**Background**

Contractors and smallholders who keep steep banks, orchards and yards want one machine that mows, clears light snow or loose soil, and carries tools, with the operator standing clear. We need a remote-controlled hybrid (petrol-electric) tracked mower with a front plow and a cargo basket. The hand-held transmitter is a separate unit. We expect to sell 400 a year.

**Goals**

- Cut a 550 mm swath, with the height set by remote from 35 mm or lower to at least 130 mm.
- Climb a 30° bank empty and 20° with cargo, turn on the spot, and travel at 3 km/h or more.
- Carry 60 kg, centred anywhere at least 150 mm inside the basket's walls, in at least 75 litres.
- Bring the plow's edge within 5 mm of the ground and raise it at least 100 mm with 20 kg on it. On uneven ground it must not lift the machine off its tracks.

**Constraints**

- Electrics: 24 V, with 1,600 W for travel.
- Gates and trailers: at most 1,050 mm wide, 1,500 mm long and 850 mm high; at most 185 kg empty.
- Blade tip speed: at most 95 m/s.
- Emergency stop to ISO 13850. The stop button or loss of radio must halt travel and shut down the engine.
- It works in rain, dust, wet clippings and flying stones, and is stored outdoors.
- Factory cost: at most €3,000.
- The maker is a small sheet-metal fabricator. Tooling for any one part may cost at most €2,000, and two fitters with hand tools do the final assembly.

## Design

## What the bank and the cargo ask

I budget 143 kg empty. I estimate that the pieces weigh nearer 164 kg, so I work loads with 164 + 60 = 224 kg, or 2,200 N. Twelve sprocket teeth at 57 mm pitch give a working radius of 12 × 57 / 2π = 109 mm. I assume rolling resistance of 0.1 and ground friction of 0.7.

- 30° empty: 804 N + 139 N = 943 N, or 51 N m per sprocket.
- 20° loaded: 751 N + 206 N = 957 N, or 52 N m.
- Turning on the spot, loaded, on 683 mm of ground contact: about 49 N m.

Each 800 W gearmotor gives 73 N m rated and 146 N m peak. At 94 rpm that is 3.85 km/h. Its spur gears can be driven backward, so a spring-applied brake must hold the machine on a bank, with 804 × 0.109 / 2 / 32 = 1.4 N m at the motor; the supplier must confirm it.

## Stacking engine, motors and basket

| Choice | Taken | Rejected | Why |
|---|---|---|---|
| Engine | On the lifting deck, blade on the crankshaft | On the frame, belt to the blade | The blade moves 122 mm in height; a belt would have to follow |
| Track motors | Raised 130 mm by an offset gearbox | In line with the sprockets | In line they hang down to 219 mm; the deck's top rises to 244 mm |
| Deck lift | One actuator on each frame rail | One in the middle | The engine fills the middle |
| Plow lift | Pin in a slot | Pin in a round hole | A fixed pin could press the edge down with 2,200 × 107 / 271 = 870 N, over half the empty weight |

The deck narrows at the rear to pass between the gearboxes. The engine's top reaches 508 mm at the highest cut, so the basket's floor lies at 535 mm, 27 mm above it.

A 550 mm blade at 2,800 rpm has a tip speed of 81 m/s. At 3,600 rpm it would reach 104 m/s, so the engine is governed to the lower speed.

## Lifting a deck that carries its engine

Four bell cranks hang the deck as a parallelogram, so the blade stays level. I allow 36 kg for deck and engine. The worst place is the highest cut, with 170 mm lifting arms and 61 mm of effective actuator lever: the lift needs 353 × 170 / 61 = 984 N, or 490 N per actuator. Each gives 2,200 N, and its lead screw locks itself.

The cost aim settles the linkage sizes: deck and plow share one type of bought actuator with 50 mm stroke. The deck uses 49.7 mm of it and the plow 48.3 mm.

Two 40 × 20 × 1.5 tubes stiffen the 2 mm deck under the engine. I estimate a first natural frequency of 76 Hz against 47 Hz running speed, still to be tested. The skirts stand 7 mm off the blade's tip.

## Tracks hung outside the frame

The track centres lie 94 mm outside the frame sides. Standing on two opposite corners, one corner carries 1,100 N and twists the side with 103 N m. Gussets and an 8 mm outrigger on each side take this into the frame. A floor strip closes each rail to a box, and ribs back up the side plate.

Each wheel has two sealed 6204 bearings on an M20 axle. The idler slides in a slot, 67 mm between its end centres, to tension the track. At peak torque the 8 × 7 × 45 sprocket key bears 146,000 / 12.5 / (3 × 37) = 105 MPa.

## A plow that rides over the ground

The plate is 3 mm thick, 930 mm wide and bent to three facets, so it covers the tracks. With 20 kg at the edge and 12 kg of plow, the actuator needs about 750 N. The 25 mm slot lets the edge rise about 49 mm from the ground over a bump.

## Supply, leads and stopping

Two 12 V 12 Ah batteries in series feed travel; 1,600 / 24 = 67 A, plus motor losses still to be worked out, must pass an 80 A breaker. A 1,500 W alternator, belt-driven by the engine, recharges them. It connects on the battery's side of the breaker, so opening the breaker does not part it from the batteries.

The stop button opens the drive contactor and the control board's master relay. This also drops the brakes of tracks and engine and earths the ignition. Loss of signal does the same. Releasing the button starts nothing.

Leads to the plow, lamps and deck actuators enter the rails through grommets. Clips and slack loops serve the moving deck and plow.

## Making 400 a year without dies

| Pieces | Material | Process |
|---|---|---|
| Frame, track beams, gussets, cranks | S235, 3 to 8 mm | Laser, press brake, welding, powder coat |
| Deck | S235, 2 mm | Laser, press brake, welding |
| Cover, rear box, lid, basket walls | DC01, 1.2 to 1.5 mm | Laser, press brake; box welded |
| Plow plate; push tube | S235; S355 | Laser and brake; sawn |
| Sprockets; their hubs | C45 | Laser from 8 mm plate; turned and broached |
| Rollers | DC01 cups, S235 hubs | Spun; turned; welded |
| Idlers | Ductile iron | Sand cast, turned |
| Axle bolts, pivot sleeves | C45 | Turned |
| Blade | 42CrMo4, 4 mm | Laser, bent, hardened, ground |
| Bumper | S235 tube, 40 × 20 × 2 | Bent |

The shaped tools are the idler's pattern and core box, the roller cup's mandrel and the bumper's bending former. Flat blanks ask for bend reliefs and constant thickness. Engine, alternator, gearmotors, actuators, tracks and electrical units, apart from the control board, are bought.

## Assembly and service

Weld and coat the frame. Fit wheels, gearmotors, lift linkage and rear box. Build deck, engine and blade on a bench, then bring them up from below for two fitters to bolt on. Tracks, batteries, covers, plow and basket follow.

One central bolt frees the blade, and four free the plow plate. The alternator slides in slots to tension its belt. The rear lid opens with a quarter-turn knob.

## Check against the brief

- **Cut:** 550 mm, met. Height 28 to 150 mm, for 35 to 130: met.
- **Climbing and turning:** torque met, 52 N m needed against 73. Grip, tipping and the engine's oil supply on a slope are to be tested, once the engine's maker approves 30°.
- **Speed:** 3.85 km/h against 3, met.
- **Electrics:** 24 V and 2 × 800 W, met. The alternator gives 1,500 W, so at full travel power the batteries make up the rest and the motor losses, and run down.
- **Cargo:** about 87 litres against 75, met. Carrying 60 kg is to be tested: the rear legs' feet reach about 126 MPa in sideways bending, the step between their bolts adds twist, and the floor is only 1.2 mm thick. Twist and floor must be worked out first.
- **Plow:** edge 1 to 122 mm up, against 5 and 100, met. 20 kg needs 750 N of 2,200 N, met. The slot prevents down-force on bumps up to about 49 mm; higher ones can lift the machine, so the slot must grow. Riding over rough ground is to be tested.
- **Size:** 930 mm wide, about 1,310 mm long and 740 mm high, within 1,050 × 1,500 × 850: met.
- **Mass:** 143 kg budgeted and 164 kg estimated, both under 185 kg; to be confirmed by weighing.
- **Tip speed:** 81 m/s against 95, met.
- **Stop functions, rain, dust, wet clippings, outdoor storage and thrown stones:** to be tested. ISO 13850 isn't shown: the stop circuit's performance level must be calculated.
- **Cost:** not costed, so €3,000 isn't shown until all parts are priced. Shared actuators, bought drives and die-free sheet work serve it.
- **Tooling and labour:** no press dies, and bolted final assembly; pattern, core box, mandrel and former not costed, to be quoted against €2,000 per part, pattern and core box together.

Without a brake the blade would coast to rest, and until it stands still it can maim. So the engine is bought with a spring-applied flywheel brake. A solenoid holds it off, and the relay that earths the ignition also cuts the solenoid's supply, so the brake comes on whenever the ignition is earthed. Its stopping time must be tested before release.

These weak spots stay open:
- Full blade load (3.8 kW) and full alternator output (1.5 kW) together exceed the engine's 4.1 kW at 2,800 rpm, so heavy grass means slower travel. The controls must limit it.
- The engine's tank holds only about 0.6 litre. I must ask the buyer what running time is needed.
- The cross tube alone must keep the deck actuators in step. If one sticks while the other stalls at 2,500 N, the tube may take a slight set, so it needs S355 or a thicker wall.
- The plow has no trip spring or shear pin; one must be added.
- I estimate that the idlers splay 1.5 mm under full cargo, to be tested. That is all their room beside the guide lugs, so the beams need stiffening.

design.py (build123d, millimetres) builds the pieces and their assembly, and ends with product, the parts list, where each made piece names the folder of its shop programs. Its other words: bodies: what moves as one, the first standing still; joins: how the copies of a body hold; joints: a tree, each at 0 in the pose drawn; loops: pins that close a linkage; couples: gears, screws, belts and cables; rolls: how it runs on the floor; cables: drawn only; order: each copy with the way it comes from, and how far; show: about six seconds of the product at work; along: threaded on before the wire is fixed; carries: the load of its use; yearly: how many are made in a year; spec: the ratings, loads, sizes and flows of such a product; drives: what moves each axis; tools: tool points with their payload. Part 1 of 4:

FILE: design.py
"""Tracked remote-controlled hybrid mower, 550 mm cut, with plow and cargo basket.

The plow is toward -y and the machine's left side toward +x. Of each pair, copy 1 is the left one.
The hand-held transmitter is a unit of its own and is left out.
"""
import math

from build123d import *


# Stock
THIN, SKIN, DECK_T, FRAME_T, EAR_T, LINK_T, CRANK_T = 1.2, 1.5, 2, 3, 4, 6, 8
RELIEF = 1  # how far a notch reaches behind the bend beside it
CLEAR = {3: 3.4, 4: 4.5, 5: 5.5, 6: 6.6, 8: 9, 10: 11, 12: 13, 16: 16.5, 20: 20.5}  # holes for bolts
CLINCH_HOLE, STANDOFF_HOLE = 8.7, 4.2
PLAY = 0.5  # end play of a pivot
SLIP = 0.4  # room for what goes into a welded and coated fork; its bolt then draws the fork in

# Frame
SIDE_X, FRONT_Y, REAR_Y, SIDE_FOOT = 296, -358, 401, 140
INNER_X = SIDE_X - FRAME_T
RAIL_Z, RAIL_W, RAIL_END, RETURN_END = 347, 40, 238, 150
RAIL_X = SIDE_X - RAIL_W / 2
THROAT_Y, THROAT_Z, THROAT_LIP_Y = -195, (200, 255), -275
FRONT_H, FRONT_TOP, MEMBER_LIP = 52, 51, 25
RAIL_FOOT = RAIL_Z - FRONT_H
FLOOR_END, HAUNCH = 100, 32  # a strip closes each rail to a box, which carries the tracks' roll to the front member
REAR_Z = (250, 402)  # rear cross member
KNEE, KNEE_Y, DOUBLER_Y = (90, 100), 394, 280  # they take the sprocket's overhang off the frame side
DOUBLER_LAP, DOUBLER_NOSE = 20, (15, 65)  # its nose laps the end of the rail's flange; depth at tip and root
HORN_H, HORN_ROOT = 38, -170
RAIL_GROMMETS, RAIL_GROMMET_HOLE = (97, 190), 16  # where cables leave and enter the rail

# Tracks: 150 x 57 x 36 links
TRACK_X, TRACK_W, LINKS = 390, 150, 36
CARCASS, TREAD, BAR_H, GUIDE_H, GUIDE_X = 12, 12, 18, 30, (13.5, 28)  # drive bars and guide lugs
POCKET, CORE_WING = 11, 29  # the cores' staggered wings guide the sprocket and make an unbroken path for the idler
TRACK_T = CARCASS + TREAD
ROLLER_D, IDLER_D, SPROCKET_D, TEETH = 124, 140, 204, 12
SPROCKET_WINDOW, SPOKE_W = (49, 71), 16
ROLLERS = [(95, TRACK_T + ROLLER_D / 2), (440, TRACK_T + ROLLER_D / 2)]
IDLER = (-243, TRACK_T + BAR_H + IDLER_D / 2)
SPROCKET = (330, 275)
BEAM_GAP, BEAM_Z, BEAM_SPAN, BEAM_NOSE, BEAM_TAIL = 116, (60, 160), (-255, 405), -296, 503
BEAM_X = TRACK_X + BEAM_GAP / 2 + FRAME_T
CHEEK_X = TRACK_X - BEAM_GAP / 2 - FRAME_T
AXLE_SLOT, WINDOW_Y, WINDOW_Z = (-265, -198), (-105, -65), 118
GUSSET, GUSSET_Y, LARGE_GUSSET, LARGE_GUSSET_Y = (48, 70), (272, KNEE_Y), (94, 130), 70
OUTRIGGER, OUTRIGGER_NECK, OUTRIGGER_Y, RAIL_RIB = (69, 125), [(39, 68), (15, 90, 15)], -62, (35, 46)  # they tie beam and rail together behind the idler
BULKHEAD_Y, FORK_BACK, FORK_H, TENSION_BOLT = -64, 85, 50, 130  # tensioner: its bolt is fast in the fork, and both its nuts lie in the window
FORK_W = BEAM_GAP - 2 * SLIP
AXLE_D, AXLE_L, AXLE_THREAD = 19.98, 150, 27  # a g7 journal under both bearings and both flanges
BEARING_BORE, BEARING_D, BEARING_W, INNER_RING, SEAT_D = 20, 47, 14, 28.6, 46.98  # 6204-2RS in an N7 seat
HUB_L, HUB_D, HUB_SEAT, HUB_BORE, CUP_GAP, CUP_T, CUP_R = 104, 60, 56, 41, 60, 2.5, 5  # inside of the rollers
CUP_H = (HUB_L - CUP_GAP) / 2 - 1
WAIST_D, WAIST_L, SEAT_FLOAT = 46, 52, 0.3  # the second seat is deeper, so that the sleeve alone spaces the bearings
IDLER_HUB_L, IDLER_W, IDLER_RIM, IDLER_WEB, IDLER_EDGE = 48, 24, 7, 8, 1.5
SPACER_D, SPACER_BORE = 27, 20.4
SPACERS = {
    "Roller sleeve": HUB_L - 2 * BEARING_W,
    "Roller spacer": (BEAM_GAP - HUB_L) / 2 - SLIP,
    "Idler sleeve": IDLER_HUB_L - 2 * BEARING_W,
    "Idler spacer": (FORK_W - IDLER_HUB_L - SLIP) / 2 - EAR_T,
}

# Track drive: gearmotor with an offset output
MOTOR_OFFSET, MOTOR_LEAN, GEAR_L, MOTOR_L, BRAKE_L, MOTOR_D = 133, 13, 52, 108, 28, 112
NOSE_D, NOSE_L, GEAR_PCD = 50, 62, 70
SHAFT_D, KEY_W, KEY_H, KEY_L, KEYWAY = 25, 8, 7, 45, 15.8  # DIN 6885 A 8 x 7
SHAFT_COLLAR, HUB_WASHER = (34, 5), (40, 17, 6)  # the hub is clamped between them; DIN 7349 washer
FLANGE_D, FLANGE_T, FLANGE_PCD, PILOT_D, PILOT_L, BOSS_D, BOSS_L = 96, 8, 72, 44, 33, 42, 11
SPROCKET_HUB_L = PILOT_L + FLANGE_T + BOSS_L
SHOULDER_X = TRACK_X + CRANK_T / 2 - PILOT_L
KEY_X, CASTLE_X = SHOULDER_X + SPROCKET_HUB_L / 2 - 1, SHOULDER_X + SPROCKET_HUB_L + HUB_WASHER[2]
SPLIT_PIN_Z = 15.5

# Deck lift: four bell cranks in a parallelogram
PIVOT_Y, PIVOT_Z = (-238, 64), 322
LEAN, DROOP, LIFT_RANGE = 10, 8, (-35, 10)
PIN_ARM, TUBE_ARM, LIFT_ARM = 65, 110, 170  # lifting arms
CROSS_TUBE = (22, 2, 632)  # diameter, wall, length
BUSH_D, SLEEVE_D, SLEEVE_BORE, LINK_SLEEVE_D, PLOW_SLEEVE_D, PLOW_SLEEVE_BORE = 26, 20, 16.2, 14, 18, 12.2
BUSH_PROUD, PIVOT_FLOAT = 3, 1  # room for the bush's fillet welds, and for the scatter of two weldments
BUSH_L = RAIL_W + 2 * BUSH_PROUD
SLEEVE_L = BUSH_L + 2 * PIVOT_FLOAT
CRANK_X = RAIL_X - SLEEVE_L / 2
OUTER_ARM_X = CRANK_X + SLEEVE_L + SLIP
SLEEVE_PLAY, LUG_SLEEVE_BORE = 0.4, 8.2
LINK_SLEEVE_L, LUG_SLEEVE_L, SLEEVE_HOLE = LINK_T + 2 * PLAY, LINK_T + 4 * PLAY, LINK_SLEEVE_D + SLEEVE_PLAY
LINK_X, LUG_X = (CRANK_X - CRANK_T - length / 2 for length in (LINK_SLEEVE_L, LUG_SLEEVE_L))
TIE_W = 26
ACTUATOR_EYE, EYE_D, EAR_HOLE, TANG_W, ACTUATOR_SHUT = (-5, 383), 10.2, 10.4, 22, 205
EAR_X = TANG_W / 2 + PLAY + EAR_T / 2
WIPER_CAP = 38

# Deck, from the crankshaft and the deck's top
BLADE_Y, DECK_Z, DECK_X, DECK_H = 50, 214, 284, 109
DECK_FRONT, DECK_REAR, DECK_CORNER, OUTLET = -383, 373, 110, (166, 345)  # the clippings leave at the rear, under flaps
LIP_L, LIP_ANGLE = 24, 52
SKIRT_RIM, SEAM, DECK_KNEE = 10, 0.3, [(70, -6), (20, -64, 30), (12, -100)]  # rim, welded corners and knees keep the skirts off the blade
RIB_Y, RIB, RIB_L = (-126, 108), (20, 40, 1.5), 2 * LUG_X - LINK_T  # two tubes from lug to lug lift the engine's first mode to 1.6 times its speed
BEARER_X, BEARER_END, VENT_D = 107, 300, 6  # beside the feet of engine and alternator
ROD_D, ROD_OVER, ROD_THREAD = 6, 9, 14
FLAP_ROD, FLAPS, FLAP_W, FLAP_PITCH, FLAP_H, FLAP_T, FLAP_EYE = (-367, -23), 7, 76, 80, 82, SKIN, 7
REAR_FLAP_ROD, REAR_FLAPS, HANGER_FOOT = (DECK_REAR + DECK_FRONT - FLAP_ROD[0], FLAP_ROD[1]), 4, 16
ROD_GRIP = {"Flap rod": DECK_X, "Rear flap rod": (REAR_FLAPS * FLAP_PITCH + DECK_T) / 2}  # from the middle to each lock nut, which is run up until it touches and no further
ENGINE_PCD, ENGINE_BOLTS, ENGINE_BOSS = 203, (30, 150, 270), 70  # three-bolt engine foot, M8 on 8 inches
CRANK_D, CRANK_SHOULDER, CRANK_END, ROTOR_END = 25, 14, 80, 55
ALTERNATOR_Y, ALTERNATOR_EAR, ALTERNATOR_SHAFT, BELT_TRAVEL = 205, 84, 15, (-19, 25)  # travel to lay the belt on and to take it up
PULLEY_W, PULLEY_D, SMALL_PULLEY_D, BELT_W, BELT_H, GROOVE_H, VEE = 22, 110, 60, 13, 8, 11, 38  # 13 mm V section
PULLEY_HOLES, PULLEY_HOLE_D, PULLEY_HOLE_PCD = 6, 18, 62  # lightening holes
BLADE_HUB_L, BLADE_HUB_D, BLADE_FLANGE_D, BLADE_FLANGE_T, DOWEL_X, DOWEL_D = 54, 42, 76, 10, 27, 8
CRANK_KEY_W, CRANK_KEY_L, CRANK_KEYWAY = 8, 56, 15.8  # DIN 6885 A 8 x 7
ALTERNATOR_KEY_W, ALTERNATOR_KEY_L, ALTERNATOR_KEYWAY = 5, 16, 9.8  # DIN 6885 A 5 x 5
CUT, BLADE_W, BLADE_T, EDGE_L, EDGE_ANGLE, WING_L, WING_W, WING_ANGLE = 550, 56, 4, 125, 30, 62, 24, 30
BLADE_TOP = -(CRANK_SHOULDER + PULLEY_W + BLADE_HUB_L)
GUARD_X, GUARD_Y, GUARD_H, GUARD_TABS, GUARD_BOLT_X = 68, (-80, 265), 56, (-60, 135), 83

# Plow
PLOW_W, PLOW_T, PLOW_EDGE, PLOW_LIP = 930, 3, (-674, 60), 22
FACETS = [(103, 40), (95, 19), (100, 5)]  # from the edge up: length, lean from upright
PLOW_PIVOT, PLOW_RANGE = (-374, 175), (-11.5, 12)
PLOW_BOLT_X, STRIP_W, STRIP_END = 321, 44, 15  # strips behind the plate
PLOW_ARM_X = SIDE_X + LINK_T + PLAY
PUSH_TUBE, PUSH_TUBE_AT, PLOW_EYE, CLEVIS_EYE = (34, 3), (-604, 94), (-569, 131), (-417, 305)
PLOW_FLOAT = 25
CAP_ROOM = 2.5  # as the plow floats up, its lugs pass either side of the actuator's wiper cap
PLOW_LUG_X = WIPER_CAP / 2 + CAP_ROOM + EAR_T / 2

# Bumper and lamps
BUMPER_H, BUMPER_W, TUBE_WALL, TUBE_R = 40, 20, 2, 3
BUMPER_Z, BUMPER_STRAIGHT, BUMPER_R, BUMPER_TURN, BUMPER_END = 319, 750, 60, 85, 32
BUMPER_BOLTS = (-251, -207, 207, 251)
SADDLE_W = 42
PLUG_RIBS, RIB_GRIP = (-3, -6, -9), 0.3  # inside the tubes
SLEEVES = {  # each lets an M10 bolt be tightened without squeezing what lies round it
    "Link sleeve": LINK_SLEEVE_L, "Eye sleeve": TANG_W + 2 * PLAY - SLIP, "Rod sleeve": SLEEVE_L, "Bumper sleeve": BUMPER_W - TUBE_WALL,
    "Float sleeve": 2 * PLOW_LUG_X + EAR_T + 2 * PLAY,
}
HOOD_X, HOOD_Z, HOOD_SPAN, HOOD_BOLT = (117, 158, 275), 427, (-357, -305), (97, -333)
HOOD_SLOTS, HOOD_SLOT, HOOD_PITCH, HOOD_LIP = 5, (94, 7), 11, 4.5
LAMP_AT, LAMP, LAMP_Z, LAMP_STUD_X, LAMP_STUD_L = (205, -326), (96, 42, 50), 40, 14, 12

# Cover over the track motors
COVER_Z, COVER_SPAN, WING_X, NOTCH, COVER_SIDE_END = 510, (145, 398), 165, (148, 200), 355
FOOT_X, FOOT_Y, FOOT_BOLT, COVER_BOLT = 263, 110, (277, 126), (235, 357)
VENT_Y, VENT_PITCH, VENT_W, VENT_ROWS = 165, 14.6, 8, [(468, 58, 13), (391, 60, 11)]  # height, length, count
THROTTLE_X, THROTTLE_Z, THROTTLE_REACH, THROTTLE_SCREWS = 238, 435, 40, 54

# Rear box
BOX_X, BOX_FOOT, BOX_REAR, BOX_KNEE, BOX_WALL = 294, 303, 592, (452, 350), 332
LEDGE_X, LEDGE_Y, BOX_BOLTS, BOX_BOLT_Z = 260, 342, (-250, -95, 95, 250), 385
LID_FRONT, LID_RIDGE, LID_SLOPE, LID_LIP, LID_GAP = 403, 490, 33, 10, 1.5
HINGE_X, HINGE_W, HINGE_T, HINGE_LEAF, HINGE_STUDS, HINGE_STUD_L = 186, 56, 6, 24, 30, 10  # studs and screws
HINGE = (REAR_Y + SKIN + HINGE_T / 2, COVER_Z + HINGE_T)
STOP_Y, STOP_DEPTH, STOP_HOLE = 462, 38, 22.3  # IEC 60947-5-1 panel hole
KNOB_Z, LATCH_D, LATCH_L, CAM_REACH, CAM_T, CAM_SQUARE = 350, 16, 7, 32, 3, 6  # a quarter-turn latch: its knob stays on the lid and is the handle
GAUGE_X, GAUGE_DOWN, GAUGE = -170, 62, (46, 26)
FAN, FAN_W, FAN_T, FAN_SCREWS, FAN_GUARD_T, FILTER_T = (498, 400), 92, 25, 82.5, 2, 4  # inner guards and filters
SOCKET, SOCKET_BODY, SOCKET_SCREWS, TAB_T = (456, 470), (26, 20), 44, 3
GROMMET_X, GROMMET_Z, GROMMET_HOLE = 101, 440, 34
BATTERY, BATTERY_Y, STRAP_W, STRAP_BOLT_X, TRAY_X = (151, 98, 95), 514, 25, 170, 186  # standard 12 V 12 Ah case
PAD_L, PAD_T, PAD_SQUEEZE = 290, 8, 2.5  # foam under the strap takes up the cases' tolerance and clamps them; drawn at its free thickness
STRAP_X, STRAP_H = BATTERY[0] + 0.5, BATTERY[2] + PAD_T - PAD_SQUEEZE
DRIVER_X, DRIVER_Z, DRIVER, DRIVER_SCREWS = 196, 436, (140, 64, 36), 116
BOARD, BOARD_Z, BOARD_HOLES, BOARD_T, STANDOFF_L = (150, 110), 413, (140, 100), 1.6, 8
PLUG_ROW = 47  # keyed headers along the board's lower and upper edge, by their x
POWER_PLUGS = {"right lamp": -58, "left lamp": -47, "engine": -30, "supply": -4, "plow": 22, "right actuator": 42, "left actuator": 57}
SIGNAL_PLUGS = {"right controller": -56, "right fan": -42, "receiver": -29, "contactor": -16, "gauge": 12, "stop": 27, "left fan": 42, "left controller": 56}
RECEIVER_Z, RECEIVER_SCREWS, SWITCHGEAR_X, CONTACTOR_SCREWS, FOOT_T = 436, 50, 218, 56, 6
AERIAL, AERIAL_L, AERIAL_STUD_L = (-230, 572), 55, 14  # outside the steel, under the box and behind the tracks
BLOCK_X, BLOCK, BLOCK_SCREWS, STUD_PITCH, STUD_L = 165, (130, 30, 22), 80, 20, 12  # fuse block and minus bar
FUSE_STUDS = ["board", "switched", "alternator", "breaker", "battery", "socket"]  # from the middle of the box outward
MINUS_STUDS = ["board", "alternator", "left controller", "right controller", "battery", "socket"]
DIN_W, DIN_H, DIN_T, DIN_L, DIN_SCREWS = 35, 7.5, 1, 60, 40  # top-hat rail EN 60715 TH35
GUTTER_X, GUTTER_W, GUTTER_Z, DRAIN, DRAIN_D = 280, 18, (472, 482), (275, 470, 572), 12  # rain from the hinge gap is led past all the electrics and out
DECK_CLIP, DECK_CLIP_D, FRAME_CLIP, FRAME_CLIP_D, CLIP_T, CLIP_REACH = (-190, 35), 10, (143, -343), 4, 1, 15  # relief of the moving leads

# Basket
BASKET_X, BASKET_SPAN, BASKET_Z, BASKET_H, TRAY_H, RIM = 317, (FRONT_Y, 345), 535, 200, 32, 22
BASKET_L, BASKET_Y = BASKET_SPAN[1] - BASKET_SPAN[0], sum(BASKET_SPAN) / 2
SLOT_ROWS, SLOT_PITCH, SLOT_H, SLOT_FIRST = 7, 19.6, 11, 53
END_SLOTS, SIDE_SLOTS = (106, 153), (118, 170)  # length, pitch of the four columns
CORNER_FLANGE, CORNER_BOLT, CORNER_BOLT_Z, RIM_BOLT, TRAY_BOLT_Z = 30, 17, 102, 12, 17
POST_FOOT, POST_WALL, LEG_Y, SEAT_X, LEG_W = 262, 1.5, 155, 277, 40
POST_Y, POST_L = FRONT_Y + BUMPER_H / 2, BASKET_Z - EAR_T - POST_FOOT
FLOOR_BARS, FLOOR_BAR, FLOOR_BAR_BEVEL = (-130, 188), (20, 1.5, 629), 45  # they run out to the tray's upright edges, the rear one close behind the legs

X, Y, Z = Vector(1, 0, 0), Vector(0, 1, 0), Vector(0, 0, 1)
SIDES = (1, -1)
ON_FLOOR = (Align.CENTER, Align.CENTER, Align.MIN)


def polar(r, degrees, centre=(0, 0)):
    return centre[0] + r * math.cos(math.radians(degrees)), centre[1] + r * math.sin(math.radians(degrees))


ROD_PINS = [polar(PIN_ARM, 90 + LEAN, (y, PIVOT_Z)) for y in PIVOT_Y]
LUG_PINS = [polar(LIFT_ARM, -DROOP, (y, PIVOT_Z)) for y in PIVOT_Y]
GEAR_BOLTS = [polar(GEAR_PCD / 2, 45 + MOTOR_LEAN + 90 * k, SPROCKET) for k in range(4)]
LID_EAVE = COVER_Z - (BOX_REAR + THIN - LID_RIDGE) * math.tan(math.radians(LID_SLOPE))


# ---------------------------------------------------------------- sketching and sheet-metal features

def side(x):
    """Sketch plane with y, z; it extrudes toward +x."""
    return Plane.YZ.offset(x)


def front(y):
    """Sketch plane with x, z; it extrudes toward -y."""
    return Plane.XZ.offset(-y)


def level(z):
    return Plane.XY.offset(z)


def outline(*corners):
    """A polygon through (u, v) or (u, v, corner radius)."""
    with BuildSketch() as sketch:
        Polygon(*[c[:2] for c in corners], align=None)
        for c in corners:
            if len(c) > 2:
                fillet(sketch.vertices().sort_by_distance(c[:2])[0], c[2])
    return sketch.sketch


def panel(u0, u1, v0, v1, r=0):
    return outline(*[(*c, r) if r else c for c in ((u0, v0), (u1, v0), (u1, v1), (u0, v1))])


def lever(a, ra, b, rb):
    """Two round ends joined by their tangents."""
    heading = math.degrees(math.atan2(b[1] - a[1], b[0] - a[0]))
    flank = math.degrees(math.acos((ra - rb) / math.dist(a, b)))
    with BuildSketch() as sketch:
        with BuildLine():
            ends = [[polar(r, turn + s * flank * way, c) for s in (1, -1)] for c, r, turn, way in ((a, ra, heading, 1), (b, rb, heading, -1))]
            ThreePointArc(ends[0][0], polar(-ra, heading, a), ends[0][1])
            Line(ends[0][1], ends[1][0])
            ThreePointArc(ends[1][0], polar(rb, heading, b), ends[1][1])
            Line(ends[1][1], ends[0][0])
        make_face()
    return sketch.sketch


def parallel(path, gap):
    """The polyline that lies gap to the left of path."""
    points = [Vector(p) for p in path]
    lefts = [Z.cross(b - a).normalized() for a, b in zip(points, points[1:])]
    moved = [p + (m + n) * (gap / (1 + m.dot(n))) for p, m, n in zip(points, lefts[:1] + lefts, lefts + lefts[-1:])]
    return [(p.X, p.Y) for p in moved]


def folded(path, t, r=None):
    """Section of a sheet that is bent along path with the inside radius r; the metal lies to the left."""
    r, other = r or t, parallel(path, t)
    lefts = [(Vector(b) - Vector(a)).cross(Vector(c) - Vector(b)).Z > 0 for a, b, c in zip(path, path[1:], path[2:])]
    near = [(*p, r + t * left) for p, left in zip(path[1:], lefts)]
    far = [(*p, r + t * (not left)) for p, left in zip(other[1:], lefts)]
    return outline(path[0], *near, path[-1], other[-1], *far[::-1], other[0])


def bend(face, a, b, angle, t, r=None):
    """Bends the sheet on face along its edge a-b (up for a positive angle), and gives the plane of the flange: x runs from a to b, y away from the bend."""
    r, up = r or t, face.z_dir
    a, b = face.from_local_coords(a), face.from_local_coords(b)
    along, centre = (b - a).normalized(), a + up * (r + t if angle > 0 else -r)
    revolve(Face(Wire.make_polygon([a, b, b + up * t, a + up * t])), Axis(centre, along * math.copysign(1, angle)), abs(angle))
    turn = Axis((0, 0, 0), along)
    return Plane(centre + (a - centre).rotate(turn, angle), along, up.rotate(turn, angle))


def flange(face, a, b, angle, length, t, r=None, tip=0):
    """A bend and a straight flange beyond it, with corners of radius tip."""
    leaf, w = bend(face, a, b, angle, t, r), math.dist(a, b)
    extrude(leaf * outline((0, 0), (w, 0), *[(u, length, tip) if tip else (u, length) for u in (w, 0)]), t)
    return leaf


def pierce(plane, d, spots, depth=12):
    """Round holes through what lies within depth of the plane."""
    with BuildSketch() as sketch:
        with Locations(*spots):
            Circle(d / 2)
    extrude(plane * sketch.sketch, depth, both=True, mode=Mode.SUBTRACT)


def spun(*corners):
    """Turns the half section (radius, z) about Z."""
    revolve(Plane.XZ * outline(*corners), Axis.Z)


def block(x0, x1, y0, y1, z0, z1, r=0, mode=Mode.ADD):
    extrude(level(z0) * panel(x0, x1, y0, y1, r), z1 - z0, mode=mode)


def barrel(start, way, d, length, mode=Mode.ADD):
    with Locations(Plane(start, z_dir=way)):
        Cylinder(d / 2, length, align=ON_FLOOR, mode=mode)


def pairs(x, *others):
    """The spots (x, other) and their mirror images."""
    return [(s * x, other) for other in others for s in SIDES]


def row(count, pitch):
    return [pitch * (k - (count - 1) / 2) for k in range(count)]


def square_of(w, h, centre=(0, 0)):
    return [(centre[0] + i * w / 2, centre[1] + j * h / 2) for i in SIDES for j in SIDES]


def handed(part, hand):
    return part if hand > 0 else mirror(part, Plane.YZ)


def round_tube(d, bore, length, lead=0):
    """Along Z from 0, with a lead-in outside and inside at both ends."""
    with BuildPart() as tube:
        Cylinder(d / 2, length, align=ON_FLOOR)
        Cylinder(bore / 2, length, align=ON_FLOOR, mode=Mode.SUBTRACT)
        if lead:
            chamfer(tube.edges().filter_by(GeomType.CIRCLE), lead)
    return tube.part


def box_section(w, h, wall):
    with BuildSketch() as section:
        RectangleRounded(w, h, TUBE_R)
        RectangleRounded(w - 2 * wall, h - 2 * wall, TUBE_R - wall, mode=Mode.SUBTRACT)
    return section.sketch


def flat_piece(shape, t, *holes):
    """A laser-cut plate about the YZ plane, with holes (diameter, y, z)."""
    with BuildPart() as plate:
        extrude(Plane.YZ * shape, t / 2, both=True)
        for d, *spot in holes:
            pierce(Plane.YZ, d, [tuple(spot)])
    return plate.part


# ---------------------------------------------------------------- frame weldment

def make_frame_side(hand=1):
    t, web = FRAME_T, side(INNER_X)
    fold_z = RAIL_Z - 2 * t
    with BuildPart() as plate:
        with BuildSketch(web):
            add(outline((FRONT_Y, RAIL_Z), (FRONT_Y, THROAT_Z[1], 8), (THROAT_Y, THROAT_Z[1], 25), (THROAT_Y, THROAT_Z[0], 25), (THROAT_LIP_Y, THROAT_Z[0], 8),
                        (THROAT_LIP_Y, SIDE_FOOT, 8), (REAR_Y, SIDE_FOOT, 15), (REAR_Y, RAIL_Z)))
            add(panel(FRONT_Y, RAIL_END + t, fold_z, RAIL_Z), mode=Mode.SUBTRACT)
            with Locations((RAIL_END + t / 2, fold_z)):
                SlotOverall(3 * t, t, rotation=90, mode=Mode.SUBTRACT)  # bend relief
        extrude(amount=t)
        top = flange(web, (FRONT_Y, fold_z), (RAIL_END, fold_z), -90, RAIL_W - 4 * t, t)
        flange(top, (FRONT_TOP, RAIL_W - 4 * t), (RETURN_END - FRONT_Y, RAIL_W - 4 * t), -90, FRONT_H - 3 * t, t, tip=2)
        pierce(side(RAIL_X), BUSH_D + 0.2, [(y, PIVOT_Z) for y in PIVOT_Y], RAIL_W)
        pierce(web, NOSE_D + 0.3, [SPROCKET])
        pierce(web, CLEAR[8], GEAR_BOLTS)
        pierce(level(RAIL_Z), CLEAR[8], [FOOT_BOLT])
        pierce(level(RAIL_Z), RAIL_GROMMET_HOLE, [(RAIL_X, y) for y in RAIL_GROMMETS])
    return handed(plate.part, hand)


def make_rail_floor():
    lip, inside = FRONT_Y + MEMBER_LIP, SIDE_X - RAIL_W
    with BuildPart() as strip:
        extrude(outline((INNER_X, lip), (INNER_X, FLOOR_END), (inside, FLOOR_END, 2), (inside, lip + HAUNCH + 4, 30), (inside - HAUNCH, lip + 4), (inside - HAUNCH, lip)), FRAME_T / 2, both=True)
    return strip.part


def make_rail_rib():
    w, h = RAIL_RIB
    return flat_piece(outline((5, 0), (w, 0), (w - 5, -h, 5), (0, -h), (0, -5)), LINK_T)


def make_front_member():
    t, foot, fold_z, rail = FRAME_T, RAIL_FOOT, RAIL_Z - 2 * FRAME_T, SIDE_X - RAIL_W + 2 * FRAME_T
    with BuildPart() as channel:
        extrude(Plane.YZ * folded([(FRONT_Y + FRONT_TOP, RAIL_Z), (FRONT_Y, RAIL_Z), (FRONT_Y, foot), (FRONT_Y + MEMBER_LIP, foot)], t), INNER_X, both=True)
        for s in SIDES:  # the top gives way to the rail's, and the web rises to meet it
            block(s * rail, s * SIDE_X, FRONT_Y, FRONT_Y + FRONT_TOP, fold_z, RAIL_Z, mode=Mode.SUBTRACT)
            extrude(front(FRONT_Y + t / 2) * outline((s * (rail + t), fold_z), (s * INNER_X, fold_z), (s * (INNER_X - t), fold_z + t), (s * (rail + t), fold_z + t)), t / 2, both=True)
        with BuildSketch(front(FRONT_Y + t)):
            with Locations(*pairs(rail + t / 2, fold_z)):
                SlotOverall(3 * t, t, rotation=90)  # bend reliefs
        extrude(amount=t, mode=Mode.SUBTRACT)
        pierce(front(FRONT_Y), CLEAR[10], [(x, BUMPER_Z) for x in BUMPER_BOLTS])
        pierce(level(RAIL_Z), CLEAR[8], pairs(*HOOD_BOLT))
        pierce(level(foot), CLEAR[6], [(FRAME_CLIP[0] + CLIP_REACH, FRAME_CLIP[1])])
        pierce(level(RAIL_Z), CLEAR[6], [(x + s * LAMP_STUD_X, y) for x, y in pairs(*LAMP_AT) for s in SIDES])
    return channel.part


def make_rear_member():
    low, high = REAR_Z
    with BuildPart() as channel:
        extrude(Plane.YZ * folded([(REAR_Y - MEMBER_LIP, low), (REAR_Y, low), (REAR_Y, high), (REAR_Y - MEMBER_LIP, high)], FRAME_T), INNER_X, both=True)
        pierce(front(REAR_Y), CLEAR[8], [(x, BOX_BOLT_Z) for x in BOX_BOLTS])
        with BuildSketch(front(REAR_Y)):  # lightening holes
            with Locations((0, low + 58)), GridLocations(136, 0, 4, 1):
                SlotOverall(112, 66)
        extrude(amount=FRAME_T, mode=Mode.SUBTRACT)
    return channel.part


def beam_flank(top):
    """Side view of the track beam up to the height top, with the axle holes and the idler's slot."""
    with BuildSketch() as flank:
        add(outline((BEAM_NOSE, BEAM_Z[0], 46), (BEAM_TAIL, BEAM_Z[0], 26), (BEAM_SPAN[1], top), (BEAM_SPAN[0], top), (BEAM_NOSE, top - 12, 40)))
        with Locations(*ROLLERS):
            Circle(CLEAR[20] / 2, mode=Mode.SUBTRACT)
        with Locations((sum(AXLE_SLOT) / 2, IDLER[1])):
            SlotCenterToCenter(AXLE_SLOT[1] - AXLE_SLOT[0], CLEAR[20], mode=Mode.SUBTRACT)
    return flank.sketch


def make_track_beam(hand=1):
    t, top = FRAME_T, level(BEAM_Z[1] - FRAME_T)
    fold_x = BEAM_X - 2 * t
    with BuildPart() as beam:
        with BuildSketch(top):
            add(panel(SIDE_X, fold_x, *BEAM_SPAN))
            with Locations((TRACK_X, BEAM_SPAN[0])):
                RectangleRounded(60, 220, 12, mode=Mode.SUBTRACT)  # the idler rises through the top
            with Locations((TRACK_X, BEAM_SPAN[1])):
                RectangleRounded(80, 50, 20, mode=Mode.SUBTRACT)  # mud relief over the rear roller
        extrude(amount=t)
        bend(top, (fold_x, BEAM_SPAN[1]), (fold_x, BEAM_SPAN[0]), -90, t)
        extrude(side(BEAM_X - t) * beam_flank(BEAM_Z[1] - 2 * t), t)
        with BuildSketch(side(BEAM_X - 2 * t)):  # spanner window for the tensioner's nuts
            add(panel(*WINDOW_Y, WINDOW_Z, BEAM_Z[1] + 20, 6))
        extrude(amount=3 * t, mode=Mode.SUBTRACT)
        block(TRACK_X - 25, BEAM_X + 10, *WINDOW_Y, BEAM_Z[1] - 2 * t, BEAM_Z[1], 6, Mode.SUBTRACT)
    return handed(beam.part, hand)


def make_beam_cheek():
    with BuildSketch() as shape:
        add(beam_flank(BEAM_Z[1] - FRAME_T))
        with Locations((10, IDLER[1] - 4), (205, IDLER[1] - 4), (335, IDLER[1] - 4)):  # mud windows
            SlotOverall(110, 48, mode=Mode.SUBTRACT)
    return flat_piece(shape.sketch, FRAME_T)


def make_bulkhead():
    half, top, foot = BEAM_GAP / 2, BEAM_Z[1] - FRAME_T - IDLER[1], -30
    return flat_piece(outline((-half, foot), (half, foot), (half, top - 6), (half - 6, top), (6 - half, top), (-half, top - 6)), EAR_T, (CLEAR[12], 0, 0))


def make_gusset(w, h, t=EAR_T, neck=()):
    return flat_piece(outline((6, 0), (w, 0), (w, 6), *neck, (6, h), (0, h), (0, 6)), t)


def make_outrigger():
    """Its neck passes the edge of the track."""
    return make_gusset(*OUTRIGGER, CRANK_T, OUTRIGGER_NECK)


def make_gear_doubler():
    rear, foot, top = KNEE_Y - EAR_T / 2, BEAM_Z[1], RAIL_Z - 6
    tip = RAIL_END - DOUBLER_LAP
    shape = outline((DOUBLER_Y, foot), (rear, foot), (rear, top, 20), (tip, top, 6), (tip, top - DOUBLER_NOSE[0], 10), (DOUBLER_Y, top - DOUBLER_NOSE[1], 30))
    return flat_piece(shape, EAR_T, (NOSE_D + 0.3, *SPROCKET), *[(CLEAR[8], *spot) for spot in GEAR_BOLTS])


def make_plow_horn():
    root, foot = HORN_ROOT - PLOW_PIVOT[0], BEAM_Z[1] - PLOW_PIVOT[1]
    with BuildSketch() as shape:
        add(outline((0, foot), (root, foot), (root, foot + HORN_H, 10), (60, foot + HORN_H), (0, 18)))
        Circle(18)
    return flat_piece(shape.sketch, LINK_T, (12.3, 0, 0))


def make_pivot_bush():
    return round_tube(BUSH_D, SLEEVE_D + 0.1, BUSH_L, 0.5)


def make_actuator_ear():
    foot = RAIL_Z - ACTUATOR_EYE[1]
    with BuildSketch() as shape:
        add(outline((-12, foot), (42, foot), (42, foot + 10), polar(12, 40), (-12, 0)))
        Circle(12)
    return flat_piece(shape.sketch, EAR_T, (EAR_HOLE, 0, 0))


def make_basket_post():
    with BuildPart() as post:
        extrude(box_section(BUMPER_W, BUMPER_H, POST_WALL), POST_L)
    return post.part


def make_post_cap():
    """About its bolt; it closes the post and carries the basket."""
    with BuildPart() as cap:
        extrude(panel(-18, SIDE_X + BUMPER_W - SEAT_X, -BUMPER_H / 2, BUMPER_H / 2, TUBE_R), EAR_T)
        pierce(Plane.XY, CLEAR[8], [(0, 0)])
    return cap.part


# ---------------------------------------------------------------- running gear

def bearing_seat(length, way, d=SEAT_D):
    """The shouldered seat for a 6204 at the upper (1) or lower (-1) end of a wheel, from its mouth in."""
    r, end = d / 2, length / 2
    floor = end - BEARING_W - SEAT_FLOAT * (way > 0)
    return [(u, way * v) for u, v in ((SEAT_D / 2 + 0.5, end), (r, end - 0.5 - (SEAT_D - d) / 2), (r, floor), (HUB_BORE / 2, floor))]


def seat_profile(length):
    """Bore of a wheel, downward."""
    return bearing_seat(length, 1) + bearing_seat(length, -1)[::-1]


ROLLER_HUB_FLANK = [(HUB_SEAT / 2 - 0.5, HUB_L / 2), (HUB_SEAT / 2, HUB_L / 2 - 0.5), (HUB_SEAT / 2, CUP_GAP / 2), (HUB_D / 2, CUP_GAP / 2)]


def make_roller_hub():
    with BuildPart() as hub:
        flank = ROLLER_HUB_FLANK + [(HUB_D / 2, WAIST_L / 2), (WAIST_D / 2, WAIST_L / 2)]
        spun(*seat_profile(HUB_L), *[(u, -v) for u, v in flank], *flank[::-1])
    return hub.part


def make_roller_cup():
    with BuildPart() as cup:
        revolve(Plane.XZ * folded([(HUB_SEAT / 2 + 0.1, 0), (ROLLER_D / 2, 0), (ROLLER_D / 2, CUP_H)], CUP_T, CUP_R), Axis.Z)
    return cup.part


def idler_face(stock=0):
    """One face of the idler from the hub out to the rim, with 3 degrees of draft."""
    hub, rim, web, inside = IDLER_HUB_L / 2 + stock, IDLER_W / 2 + stock, IDLER_WEB / 2, IDLER_D / 2 - IDLER_RIM
    draft = math.tan(math.radians(3))
    return [(HUB_D / 2 - stock * draft, hub), (HUB_D / 2 + (IDLER_HUB_L / 2 - web) * draft, web, 4), (inside - (IDLER_W / 2 - web) * draft, web, 4), (inside + stock * draft, rim)]


def make_idler():
    face = idler_face() + [(IDLER_D / 2 - IDLER_EDGE, IDLER_W / 2), (IDLER_D / 2, IDLER_W / 2 - IDLER_EDGE)]
    with BuildPart() as wheel:
        spun(*seat_profile(IDLER_HUB_L), *[(u, -v, *r) for u, v, *r in face], *face[::-1])
    return wheel.part


def make_spacer(name):
    return round_tube(SPACER_D, SPACER_BORE, SPACERS[name], 0.3)


def make_axle_bolt():
    r = AXLE_D / 2
    with BuildPart() as bolt:
        spun((0, 0), (0, -AXLE_L), (r - 1.6, -AXLE_L), (r, 1.6 - AXLE_L), (r, 0))
        hexagon(20, 0, HEXAGON[20][1])
    return bolt.part


def make_tension_fork():
    half = FORK_W / 2
    with BuildPart() as fork:
        extrude(folded([(half, -FORK_H / 2), (half, FORK_BACK), (-half, FORK_BACK), (-half, -FORK_H / 2)], EAR_T), FORK_H / 2, both=True)
        pierce(Plane.YZ, CLEAR[20], [(0, 0)], BEAM_GAP)
        pierce(front(FORK_BACK), CLEAR[12], [(0, 0)])
        fillet(fork.edges().filter_by(Axis.X).group_by(Axis.Y)[0], 12)
    return fork.part


def make_sprocket():
    tip, root = SPROCKET_D / 2 - 1, SPROCKET_D / 2 - BAR_H
    with BuildSketch() as windows:
        Circle(SPROCKET_WINDOW[1])
        Circle(SPROCKET_WINDOW[0], mode=Mode.SUBTRACT)
        with PolarLocations(0, TEETH // 4, 360 / TEETH):
            Rectangle(SPROCKET_D, SPOKE_W, mode=Mode.SUBTRACT)
        fillet(windows.vertices(), 5)
    with BuildPart() as sprocket:
        with BuildSketch():
            Circle(root)
            with PolarLocations(0, TEETH, 180 / TEETH):
                add(outline((root - 8, -16), (root + 5, -7, 8), (tip, -6, 2), (tip, 6, 2), (root + 5, 7, 8), (root - 8, 16)))
            add(windows.sketch, mode=Mode.SUBTRACT)
            Circle(PILOT_D / 2 + 0.15, mode=Mode.SUBTRACT)
            with PolarLocations(FLANGE_PCD / 2, 4):
                Circle(CLEAR[8] / 2, mode=Mode.SUBTRACT)
        extrude(amount=CRANK_T / 2, both=True)
    return sprocket.part


def keyed_bore(d, length):
    """Bore of a hub, downward, 0.04 over its shaft, with lead-ins."""
    r = d / 2 + 0.02
    return [(r + 0.5, length), (r, length - 0.5), (r, 0.5), (r + 0.5, 0)]


def keyway(w, reach, length):
    block(0, reach, -w / 2, w / 2, 0, length, mode=Mode.SUBTRACT)


SPROCKET_HUB_FLANK = [(PILOT_D / 2 - 1, 0), (PILOT_D / 2, 1), (PILOT_D / 2, PILOT_L), (FLANGE_D / 2 - 0.5, PILOT_L), (FLANGE_D / 2, PILOT_L + 0.5),
                      (FLANGE_D / 2, PILOT_L + FLANGE_T - 0.5), (FLANGE_D / 2 - 0.5, PILOT_L + FLANGE_T), (BOSS_D / 2, PILOT_L + FLANGE_T),
                      (BOSS_D / 2, SPROCKET_HUB_L - 1), (BOSS_D / 2 - 1, SPROCKET_HUB_L)]
FLANGE_SCREWS = [polar(FLANGE_PCD / 2, 90 * k) for k in range(4)]


def make_sprocket_hub():
    with BuildPart() as hub:
        spun(*SPROCKET_HUB_FLANK, *keyed_bore(SHAFT_D, SPROCKET_HUB_L))
        keyway(KEY_W, KEYWAY, SPROCKET_HUB_L)
        pierce(level(PILOT_L), 8, FLANGE_SCREWS)
    return hub.part


def loop(wheels, gap):
    """The band that lies gap outside the wheels (centre, radius), taken anticlockwise: the normals of its straight runs, and its face."""
    wheels = [(c, r + gap) for c, r in wheels]
    ahead = wheels[1:] + wheels[:1]
    normals = [math.degrees(math.atan2(b[1] - a[1], b[0] - a[0]) - math.acos((ra - rb) / math.dist(a, b))) for (a, ra), (b, rb) in zip(wheels, ahead)]
    with BuildSketch() as band:
        with BuildLine():
            for (a, ra), (b, rb), before, after in zip(wheels, ahead, normals[-1:] + normals, normals):
                ThreePointArc(polar(ra, before, a), polar(ra, before + (after - before) % 360 / 2, a), polar(ra, after, a))
                Line(polar(ra, after, a), polar(rb, after, b))
        make_face()
    return normals, band.sketch


TRACK_WHEELS = [(SPROCKET, SPROCKET_D / 2), (IDLER, IDLER_D / 2 + BAR_H), (ROLLERS[1], ROLLER_D / 2)]
MESH_ANGLE = loop(TRACK_WHEELS, 0)[0][-1]  # the first link lies where the track meets the sprocket


def link_places():
    """A plane for each link on the track's inner face: x across, z outward."""
    normals, cord, spans = loop(TRACK_WHEELS, 0)[0], CARCASS / 2, []
    for (a, ra), (b, rb), before, after in zip(TRACK_WHEELS, TRACK_WHEELS[1:] + TRACK_WHEELS[:1], normals[-1:] + normals, normals):
        wrap, start, end = (after - before) % 360, polar(ra, after, a), polar(rb, after, b)
        spans.append(((ra + cord) * math.radians(wrap), lambda f, a=a, ra=ra, before=before, wrap=wrap: (polar(ra, before + f * wrap, a), before + f * wrap)))
        spans.append((math.dist(start, end), lambda f, start=start, end=end, after=after: (polar(f * math.dist(start, end), after + 90, start), after)))
    pitch, run, places = sum(length for length, _ in spans) / LINKS, 0, []
    for length, spot in spans:
        while run < length and len(places) < LINKS:
            point, normal = spot(run / length)
            places.append(Plane((0, *point), X, (0, *polar(1, normal))))
            run += pitch
        run -= length
    return places


def make_track():
    inner, outer = GUIDE_X
    root = [(12, 15), (29, 14), (35, 26), (54, 26), (60, 17), (74.8, 18)]
    crown = [(19, 7), (33, 6), (39, 16), (50, 16), (56, 8), (71, 9)]
    with BuildPart() as link:
        for s in SIDES:  # a cross-shaped, tapered tread block each side of the smooth middle band
            loft([level(z) * outline(*[(s * u, v) for u, v in half], *[(s * u, -v) for u, v in half[::-1]]) for z, half in ((CARCASS - 5, root), (TRACK_T + 2, crown))], ruled=True)
    with BuildPart() as core:
        extrude(Plane.YZ * outline((-10, 3), (-7, -BAR_H), (7, -BAR_H), (10, 3)), outer, both=True)
        for x in (inner, -outer):
            extrude(side(x) * outline((-10, 3), (-7, -BAR_H), (-5, -GUIDE_H), (5, -GUIDE_H), (7, -BAR_H), (10, 3)), outer - inner)
        for s in SIDES:  # one wing reaches ahead and the other back
            extrude(side(s * (POCKET / 2 + inner) / 2) * outline((0, 0), (0, -BAR_H), (s * CORE_WING, -BAR_H), (s * CORE_WING, 6 - BAR_H), (s * 9, 0)), (inner - POCKET / 2) / 2, both=True)
    with BuildPart() as track:
        extrude(Plane.YZ * loop(TRACK_WHEELS, CARCASS)[1], TRACK_W / 2, both=True)
        extrude(Plane.YZ * loop(TRACK_WHEELS, CARCASS + 1)[1], 1, both=True)  # the mould's seam
        extrude(Plane.YZ * loop(TRACK_WHEELS, 0)[1], TRACK_W / 2, both=True, mode=Mode.SUBTRACT)
        add([place * solid for place in link_places() for solid in (*link.solids(), core.part)])
        extrude(Plane.YZ * loop(TRACK_WHEELS, TRACK_T)[1], TRACK_W, both=True, mode=Mode.INTERSECT)
    return track.part


# Gearmotor, bought: z is the output axis from the mounting face, and the motor lies toward +x
CASE_HOLES = [polar(GEAR_PCD / 2, 45 + 90 * k) for k in range(4)]


def make_gear_case():
    with BuildPart() as case:
        extrude(lever((0, 0), 45, (MOTOR_OFFSET, 0), 62), -GEAR_L)
        fillet(case.edges().group_by(Axis.Z)[0], 5)
        spun((0, 0), (NOSE_D / 2, 0), (NOSE_D / 2, 8), (NOSE_D / 2 - 3, NOSE_L), (0, NOSE_L))
        barrel((0, 0, -40), Z, SHAFT_D + 0.1, NOSE_L + 40, Mode.SUBTRACT)
        pierce(Plane.XY, 8, CASE_HOLES, 18)
    return case.part


def make_track_motor():
    with BuildPart() as motor:
        with BuildSketch():
            Circle(MOTOR_D / 2 - 6)
            with PolarLocations(MOTOR_D / 2 - 4, 28):
                Rectangle(8, 4)
        extrude(amount=MOTOR_L)
        for z in (0, MOTOR_L - 10):
            barrel((0, 0, z), Z, MOTOR_D + 1, 10)
    return motor.part


def make_motor_brake():
    with BuildPart() as brake:
        spun((0, 0), (42, 0), (42, BRAKE_L, 6), (0, BRAKE_L))
    return brake.part


def key_shape(w, length):
    with BuildSketch() as shape:
        SlotOverall(length, w, rotation=90)
    return shape.sketch


def make_key(w, h, length):
    with BuildPart() as key:
        extrude(Plane.YZ * key_shape(w, length), h)
    return key.part


def make_output_shaft():
    r, shoulder, nut = SHAFT_D / 2, SHOULDER_X - INNER_X, CASTLE_X - INNER_X
    end = shoulder + SPROCKET_HUB_L - 1
    with BuildPart() as shaft:
        spun((0, -39.5), (r, -39.5), (r, end - 1), (r - 1, end), (8, end), (8, nut + 21), (7, nut + 22), (0, nut + 22))
        barrel((0, 0, shoulder), -Z, *SHAFT_COLLAR)
        extrude(Plane((r - 4, 0, KEY_X - INNER_X), Y, X) * key_shape(KEY_W, KEY_L), 6, mode=Mode.SUBTRACT)
        pierce(Plane.YZ, 4, [(0, nut + SPLIT_PIN_Z)])
    return shaft.part


def make_castle_nut():
    with BuildPart() as nut:
        with BuildSketch():
            RegularPolygon(12, 6, major_radius=False, rotation=30)
        extrude(amount=13)
        Cylinder(11, 19, align=ON_FLOOR)
        with PolarLocations(0, 3), Locations((0, 0, 13)):
            Box(30, 4.5, 6, align=ON_FLOOR, mode=Mode.SUBTRACT)
        Hole(8)
    return nut.part


def make_split_pin():
    with BuildPart() as pin:
        barrel((-16, 0, 0), X, 3.8, 30)
        with Locations((16.5, 0, 0)):
            Torus(3, 1.2, rotation=(90, 0, 0))
        extrude(level(-1.5) * outline((-15, -1), (-14, -7), (-15.6, -7), (-17, 0), (-15.6, 7), (-14, 7), (-15, 1)), 3)
    return pin.part


# ---------------------------------------------------------------- deck lift

LIFT_EYE = polar(LIFT_ARM, -DROOP - LEAN)  # on a crank that stands upright


def make_outer_arm():
    return flat_piece(lever((0, 0), 20, (0, TUBE_ARM), 16), LINK_T, (CLEAR[16], 0, 0), (EAR_HOLE, 0, PIN_ARM), (CROSS_TUBE[0] + 0.3, 0, TUBE_ARM))


def bell_crank(height, *holes):
    with BuildSketch() as shape:
        add(lever((0, 0), 20, (0, height), 18))
        add(lever((0, 0), 20, LIFT_EYE, 15))
        fillet(shape.vertices().sort_by_distance((20, 15))[0], 15)
    return flat_piece(shape.sketch, CRANK_T, (CLEAR[16], 0, 0), (EAR_HOLE, 0, PIN_ARM), (8, *LIFT_EYE), *holes)


def make_front_crank():
    return bell_crank(TUBE_ARM, (CROSS_TUBE[0] + 0.3, 0, TUBE_ARM))


def make_rear_crank():
    return bell_crank(PIN_ARM)


def make_cross_tube():
    d, wall, length = CROSS_TUBE
    return round_tube(d, d - 2 * wall, length)


def make_tie_bar():
    ends = [(0, 0), (PIVOT_Y[1] - PIVOT_Y[0], 0)]
    return flat_piece(lever(ends[0], TIE_W / 2, ends[1], TIE_W / 2), LINK_T, *[(SLEEVE_HOLE, *end) for end in ends])


def make_pivot_sleeve():
    return round_tube(SLEEVE_D, SLEEVE_BORE, SLEEVE_L, 0.5)


def make_sleeve(name):
    return round_tube(LINK_SLEEVE_D, EYE_D, SLEEVES[name], 0.3)


def make_lug_sleeve():
    return round_tube(LINK_SLEEVE_D, LUG_SLEEVE_BORE, LUG_SLEEVE_L, 0.3)


def make_actuator():
    """Bought; about its rear eye, the rod along +x and the motor toward +z."""
    with BuildPart() as body:
        extrude(Plane.XZ * lever((0, 0), 11, (20, 0), 11), TANG_W / 2, both=True)
        extrude(side(15) * outline((-21, -21, 8), (21, -21, 8), (21, 64, 20), (-21, 64, 20)), 35)  # gear case
        barrel((50, 0, 43), X, 41, 98)  # motor
        fillet(body.edges().group_by(Axis.X)[-1], 4)
        barrel((148, 0, 43), X, 16, 6)
        barrel((136, 0, 43), X, 42, 1.5)  # seam of the end cap, and its two screws
        for s in SIDES:
            barrel((148, s * 12.5, 43), X, 6, 2)
        with BuildSketch(side(50)):  # ribbed tube
            RectangleRounded(36, 36, 6)
            with GridLocations(36, 14, 2, 2):
                Circle(2.5, mode=Mode.SUBTRACT)
        extrude(amount=118)
        extrude(side(168) * panel(-WIPER_CAP / 2, WIPER_CAP / 2, -WIPER_CAP / 2, WIPER_CAP / 2, 6), 14)  # wiper cap, and its four screws
        for y, z in square_of(26, 26):
            barrel((182, y, z), X, 5.5, 2)
        barrel((40, 0, 0), X, 20.1, 150, Mode.SUBTRACT)
        pierce(Plane.XZ, LINK_SLEEVE_D + 0.1, [(0, 0)])
    return body.part


def make_actuator_rod():
    with BuildPart() as rod:
        barrel((42 - ACTUATOR_SHUT, 0, 0), X, 20, ACTUATOR_SHUT - 30)
        chamfer(rod.edges().group_by(Axis.X)[-1], 2)
        pierce(Plane.XZ, LINK_SLEEVE_D + 0.1, [(0, 0)])
    return rod.part


# ---------------------------------------------------------------- deck, engine and blade

ENGINE_FEET = [polar(ENGINE_PCD / 2, a) for a in ENGINE_BOLTS]

def make_deck():
    t, top, drop = DECK_T, level(-DECK_T), DECK_H - 4 * DECK_T
    nose, corner, tail = (Vector(p) for p in parallel([(DECK_X, DECK_FRONT), (DECK_X, DECK_CORNER), OUTLET], 2 * t))
    way = (tail - corner).normalized()
    roof = Vector(OUTLET) + way * t
    half = [(p.X, p.Y) for p in (nose, corner, tail + way * t, roof)] + [(roof.X, DECK_REAR)]
    slots, travel = ALTERNATOR_Y + sum(BELT_TRAVEL) / 2, BELT_TRAVEL[1] - BELT_TRAVEL[0]
    with BuildPart() as deck:
        with BuildSketch(top):
            add(outline(*half, *[(-u, v) for u, v in half[::-1]]))
            Circle(ENGINE_BOSS / 2 + 0.3, mode=Mode.SUBTRACT)
            with Locations((0, slots)):
                SlotCenterToCenter(travel, 44, rotation=90, mode=Mode.SUBTRACT)
            with Locations(*pairs(ALTERNATOR_EAR, slots)):  # the alternator slides to tension the belt
                SlotCenterToCenter(travel, CLEAR[8], rotation=90, mode=Mode.SUBTRACT)
            for s in SIDES:
                with Locations((s * (tail + way * t / 2).X, (tail + way * t / 2).Y)):
                    SlotOverall(3 * t, t, rotation=s * way.get_angle(Y), mode=Mode.SUBTRACT)  # bend relief
        extrude(amount=t)
        for s in SIDES:
            for ends in ((corner - Y * SEAM, nose + Y * 1.5), (tail, corner + way * SEAM)):  # the seam between the skirts is welded with the rear knee
                a, b = [(s * p.X, p.Y) for p in ends[::s]]
                skirt = flange(top, a, b, -90, drop, t)
                flange(skirt, (0, drop), (math.dist(a, b), drop), 90, SKIRT_RIM - t, t, tip=2)
        for x, y in ((nose.X - 1.5, DECK_FRONT), (-roof.X, DECK_REAR)):
            flange(top, (x, y), (-x, y), -LIP_ANGLE, LIP_L, t, tip=3)
        pierce(top, CLEAR[8], ENGINE_FEET)
        pierce(top, CLINCH_HOLE, pairs(GUARD_BOLT_X, *GUARD_TABS))
        pierce(top, CLEAR[6], [(DECK_CLIP[0] - CLIP_REACH, DECK_CLIP[1])])
        pierce(Plane.YZ, CLEAR[ROD_D], [FLAP_ROD], DECK_X)
    return deck.part


def make_deck_rib():
    with BuildPart() as rib:
        extrude(Plane.YZ * box_section(*RIB), RIB_L / 2, both=True)
    return rib.part


def make_deck_bearer():
    """Butts on the front rib and bridges the rear one."""
    w, h, _ = RIB
    start, near, far = RIB_Y[0] + w / 2, RIB_Y[1] - w / 2 - 0.1, RIB_Y[1] + w / 2 + 0.1
    notch = [(near - 4, 0), (near, 4), (near, h), (far, h), (far, 4), (far + 4, 0)]
    return flat_piece(outline((start + 4, 0), *notch, (BEARER_END, 0), (BEARER_END, 8), (far + 5, h + 8, 20), (near - 5, h + 8, 20), (near - 30, h, 20), (start, h), (start, 4)), EAR_T)


def make_deck_knee():
    depth = DECK_KNEE[-1][1]
    return flat_piece(outline((4, 0), (DECK_KNEE[0][0], 0), *DECK_KNEE, (0, depth), (0, -4)), FRAME_T)


LUG_FOOT = DECK_Z - LUG_PINS[0][1]
LUG_RIBS = [BLADE_Y + y - pin[0] for y, pin in zip(RIB_Y, LUG_PINS)]  # where each rib meets its lugs, which have a vent for it


def make_deck_lug():
    return flat_piece(outline((-24, LUG_FOOT), (16, LUG_FOOT), (16, 16, 15), (-15, 16, 15)), LINK_T, (SLEEVE_HOLE, 0, 0), (VENT_D, LUG_RIBS[0], LUG_FOOT + RIB[1] / 2))


def make_rear_deck_lug():
    toe, step = LUG_RIBS[1] - RIB[0] / 2 - 5, LUG_FOOT + RIB[1] + 5
    shape = outline((toe, LUG_FOOT), (-10, LUG_FOOT), (16, -6, 20), (16, 16, 15), (-15, 16, 15), (-35, step, 15), (toe, step, 4))
    return flat_piece(shape, LINK_T, (SLEEVE_HOLE, 0, 0), (VENT_D, LUG_RIBS[1], LUG_FOOT + RIB[1] / 2))


def make_rod_hanger():
    """About the rod, which it carries between each two flaps; its foot is welded under the deck"""
    t, wall = DECK_T, Plane.YZ.offset(-DECK_T / 2)
    top = -FLAP_ROD[1] - 3 * t
    with BuildPart() as hanger:
        extrude(wall * outline((-12, top), (-12, -9, 8), (12, -9, 8), (12, top)), t)
        flange(wall, (-12, top), (12, top), 90, HANGER_FOOT, t, tip=2)
        pierce(Plane.YZ, CLEAR[ROD_D], [(0, 0)])
    return hanger.part


def make_flap():
    """Hangs from its curled eye, about the rod."""
    r = FLAP_EYE / 2
    with BuildPart() as flap:
        leaf = front(-r)
        extrude(leaf * outline((-FLAP_W / 2, 0), (-FLAP_W / 2, -FLAP_H, 3), (FLAP_W / 2, -FLAP_H, 3), (FLAP_W / 2, 0)), FLAP_T)
        bend(leaf, (-FLAP_W / 2, 0), (FLAP_W / 2, 0), -290, FLAP_T, r)
    return flap.part


def make_flap_rod(name):
    with BuildPart() as rod:
        Cylinder(ROD_D / 2, 2 * (ROD_GRIP[name] + ROD_OVER))
        chamfer(rod.edges().filter_by(GeomType.CIRCLE), 0.5)
    return rod.part


def make_belt_guard():
    t, floor = THIN, level(-DECK_T - GUARD_H)
    x, (y0, y1), rise = GUARD_X - 2 * t, GUARD_Y, GUARD_H - 4 * t
    with BuildPart() as guard:
        extrude(floor * panel(-x, x, y0, y1), t)
        for s in SIDES:
            ends = (y1 - 1, y0 + 1)[::s]
            wall = flange(floor, (s * x, ends[0]), (s * x, ends[1]), 90, rise, t)
            for y in GUARD_TABS:
                u = abs(y - ends[0])
                flange(wall, (u - 15, rise), (u + 15, rise), -90, 24, t, tip=5)
            flange(floor, (-s * (x - 1), ends[0] + s), (s * (x - 1), ends[0] + s), 90, rise, t)
        pierce(floor, BLADE_HUB_D + 8, [(0, 0)])
        pierce(level(-DECK_T), CLEAR[6], pairs(GUARD_BOLT_X, *GUARD_TABS))
    return guard.part


def groove_half(depth):
    return BELT_W / 2 - depth * math.tan(math.radians(VEE / 2))


def pulley_flank(d):
    r, mid = d / 2, PULLEY_W / 2
    return [(r - 0.5, 0), (r, 0.5), (r, mid - groove_half(0)), (r - GROOVE_H, mid - groove_half(GROOVE_H)),
            (r - GROOVE_H, mid + groove_half(GROOVE_H)), (r, mid + groove_half(0)), (r, PULLEY_W - 0.5), (r - 0.5, PULLEY_W)]


PULLEY_SPOTS = [polar(PULLEY_HOLE_PCD / 2, (k + 0.5) * 360 / PULLEY_HOLES) for k in range(PULLEY_HOLES)]


def make_engine_pulley():
    with BuildPart() as pulley:
        spun(*pulley_flank(PULLEY_D), *keyed_bore(CRANK_D, PULLEY_W))
        keyway(CRANK_KEY_W, CRANK_KEYWAY, PULLEY_W)
        pierce(Plane.XY, PULLEY_HOLE_D, PULLEY_SPOTS, PULLEY_W)
    return pulley.part


def make_alternator_pulley():
    with BuildPart() as pulley:
        spun(*pulley_flank(SMALL_PULLEY_D), *keyed_bore(ALTERNATOR_SHAFT, PULLEY_W))
        keyway(ALTERNATOR_KEY_W, ALTERNATOR_KEYWAY, PULLEY_W)
    return pulley.part


def make_v_belt():
    wheels = [((0, 0), PULLEY_D / 2), ((0, ALTERNATOR_Y), SMALL_PULLEY_D / 2)]
    with BuildPart() as belt:
        start = polar(PULLEY_D / 2, loop(wheels, 0)[0][0])
        out = Vector(start).normalized()
        section = outline((0, -groove_half(0)), (0, groove_half(0)), (-BELT_H, groove_half(BELT_H)), (-BELT_H, -groove_half(BELT_H)))
        sweep(Plane(start, out, out.cross(Z)) * section, loop(wheels, 0)[1].face().outer_wire())
    return belt.part


BLADE_HUB_FLANK = [(BLADE_FLANGE_D / 2 - 0.5, 0), (BLADE_FLANGE_D / 2, 0.5), (BLADE_FLANGE_D / 2, BLADE_FLANGE_T - 0.5), (BLADE_FLANGE_D / 2 - 0.5, BLADE_FLANGE_T),
                   (BLADE_HUB_D / 2, BLADE_FLANGE_T), (BLADE_HUB_D / 2, BLADE_HUB_L - 1), (BLADE_HUB_D / 2 - 1, BLADE_HUB_L)]


def make_blade_hub():
    with BuildPart() as hub:
        spun(*BLADE_HUB_FLANK, *keyed_bore(CRANK_D, BLADE_HUB_L))
        keyway(CRANK_KEY_W, CRANK_KEYWAY, BLADE_HUB_L)
        pierce(Plane.XY, DOWEL_D, pairs(DOWEL_X, 0))
    return hub.part


BLADE_TIP = math.sqrt((CUT / 2) ** 2 - (BLADE_W / 2) ** 2)
EDGE_LAND = 0.4


def make_blade(ground=True):
    """Turns clockwise seen from above; the wing behind each edge lifts the grass."""
    half, tip, heel = BLADE_W / 2, BLADE_TIP, 6
    with BuildPart() as blade:
        end = [(tip, -half), (tip, heel), (tip - WING_L - 6, heel), (tip - WING_L - 25, heel - 2, 25), (tip - WING_L - 65, half, 30)]
        extrude(outline(*end, *[(-u, -v, *r) for u, v, *r in end]), BLADE_T)
        for s in SIDES:
            wing = bend(Plane.XY, (s * (tip - WING_L), s * heel), (s * tip, s * heel), WING_ANGLE, BLADE_T, 3 * BLADE_T)
            extrude(wing * outline((0, 0), (WING_L, 0), (WING_L - 3, WING_W, 3), (10, WING_W, 6)), BLADE_T)
        pierce(Plane.XY, EYE_D, [(0, 0)])
        pierce(Plane.XY, DOWEL_D + 0.4, pairs(DOWEL_X, 0))
        for s in SIDES if ground else ():
            run = (BLADE_T - EDGE_LAND) / math.tan(math.radians(EDGE_ANGLE))
            extrude(side(s * (tip - EDGE_L)) * outline((-s * half, EDGE_LAND), (s * (run - half), BLADE_T), (-s * half, BLADE_T)), s * EDGE_L, mode=Mode.SUBTRACT)
    return blade.part


def make_blade_washer():
    return round_tube(40, 10.5, EAR_T)


# Engine, bought: about the crankshaft on the mounting face, the cylinder toward -y
SHROUD_Z, RECOIL_Z, ENGINE_H, DIPSTICK = 160, 214, 264, (-117, 64)
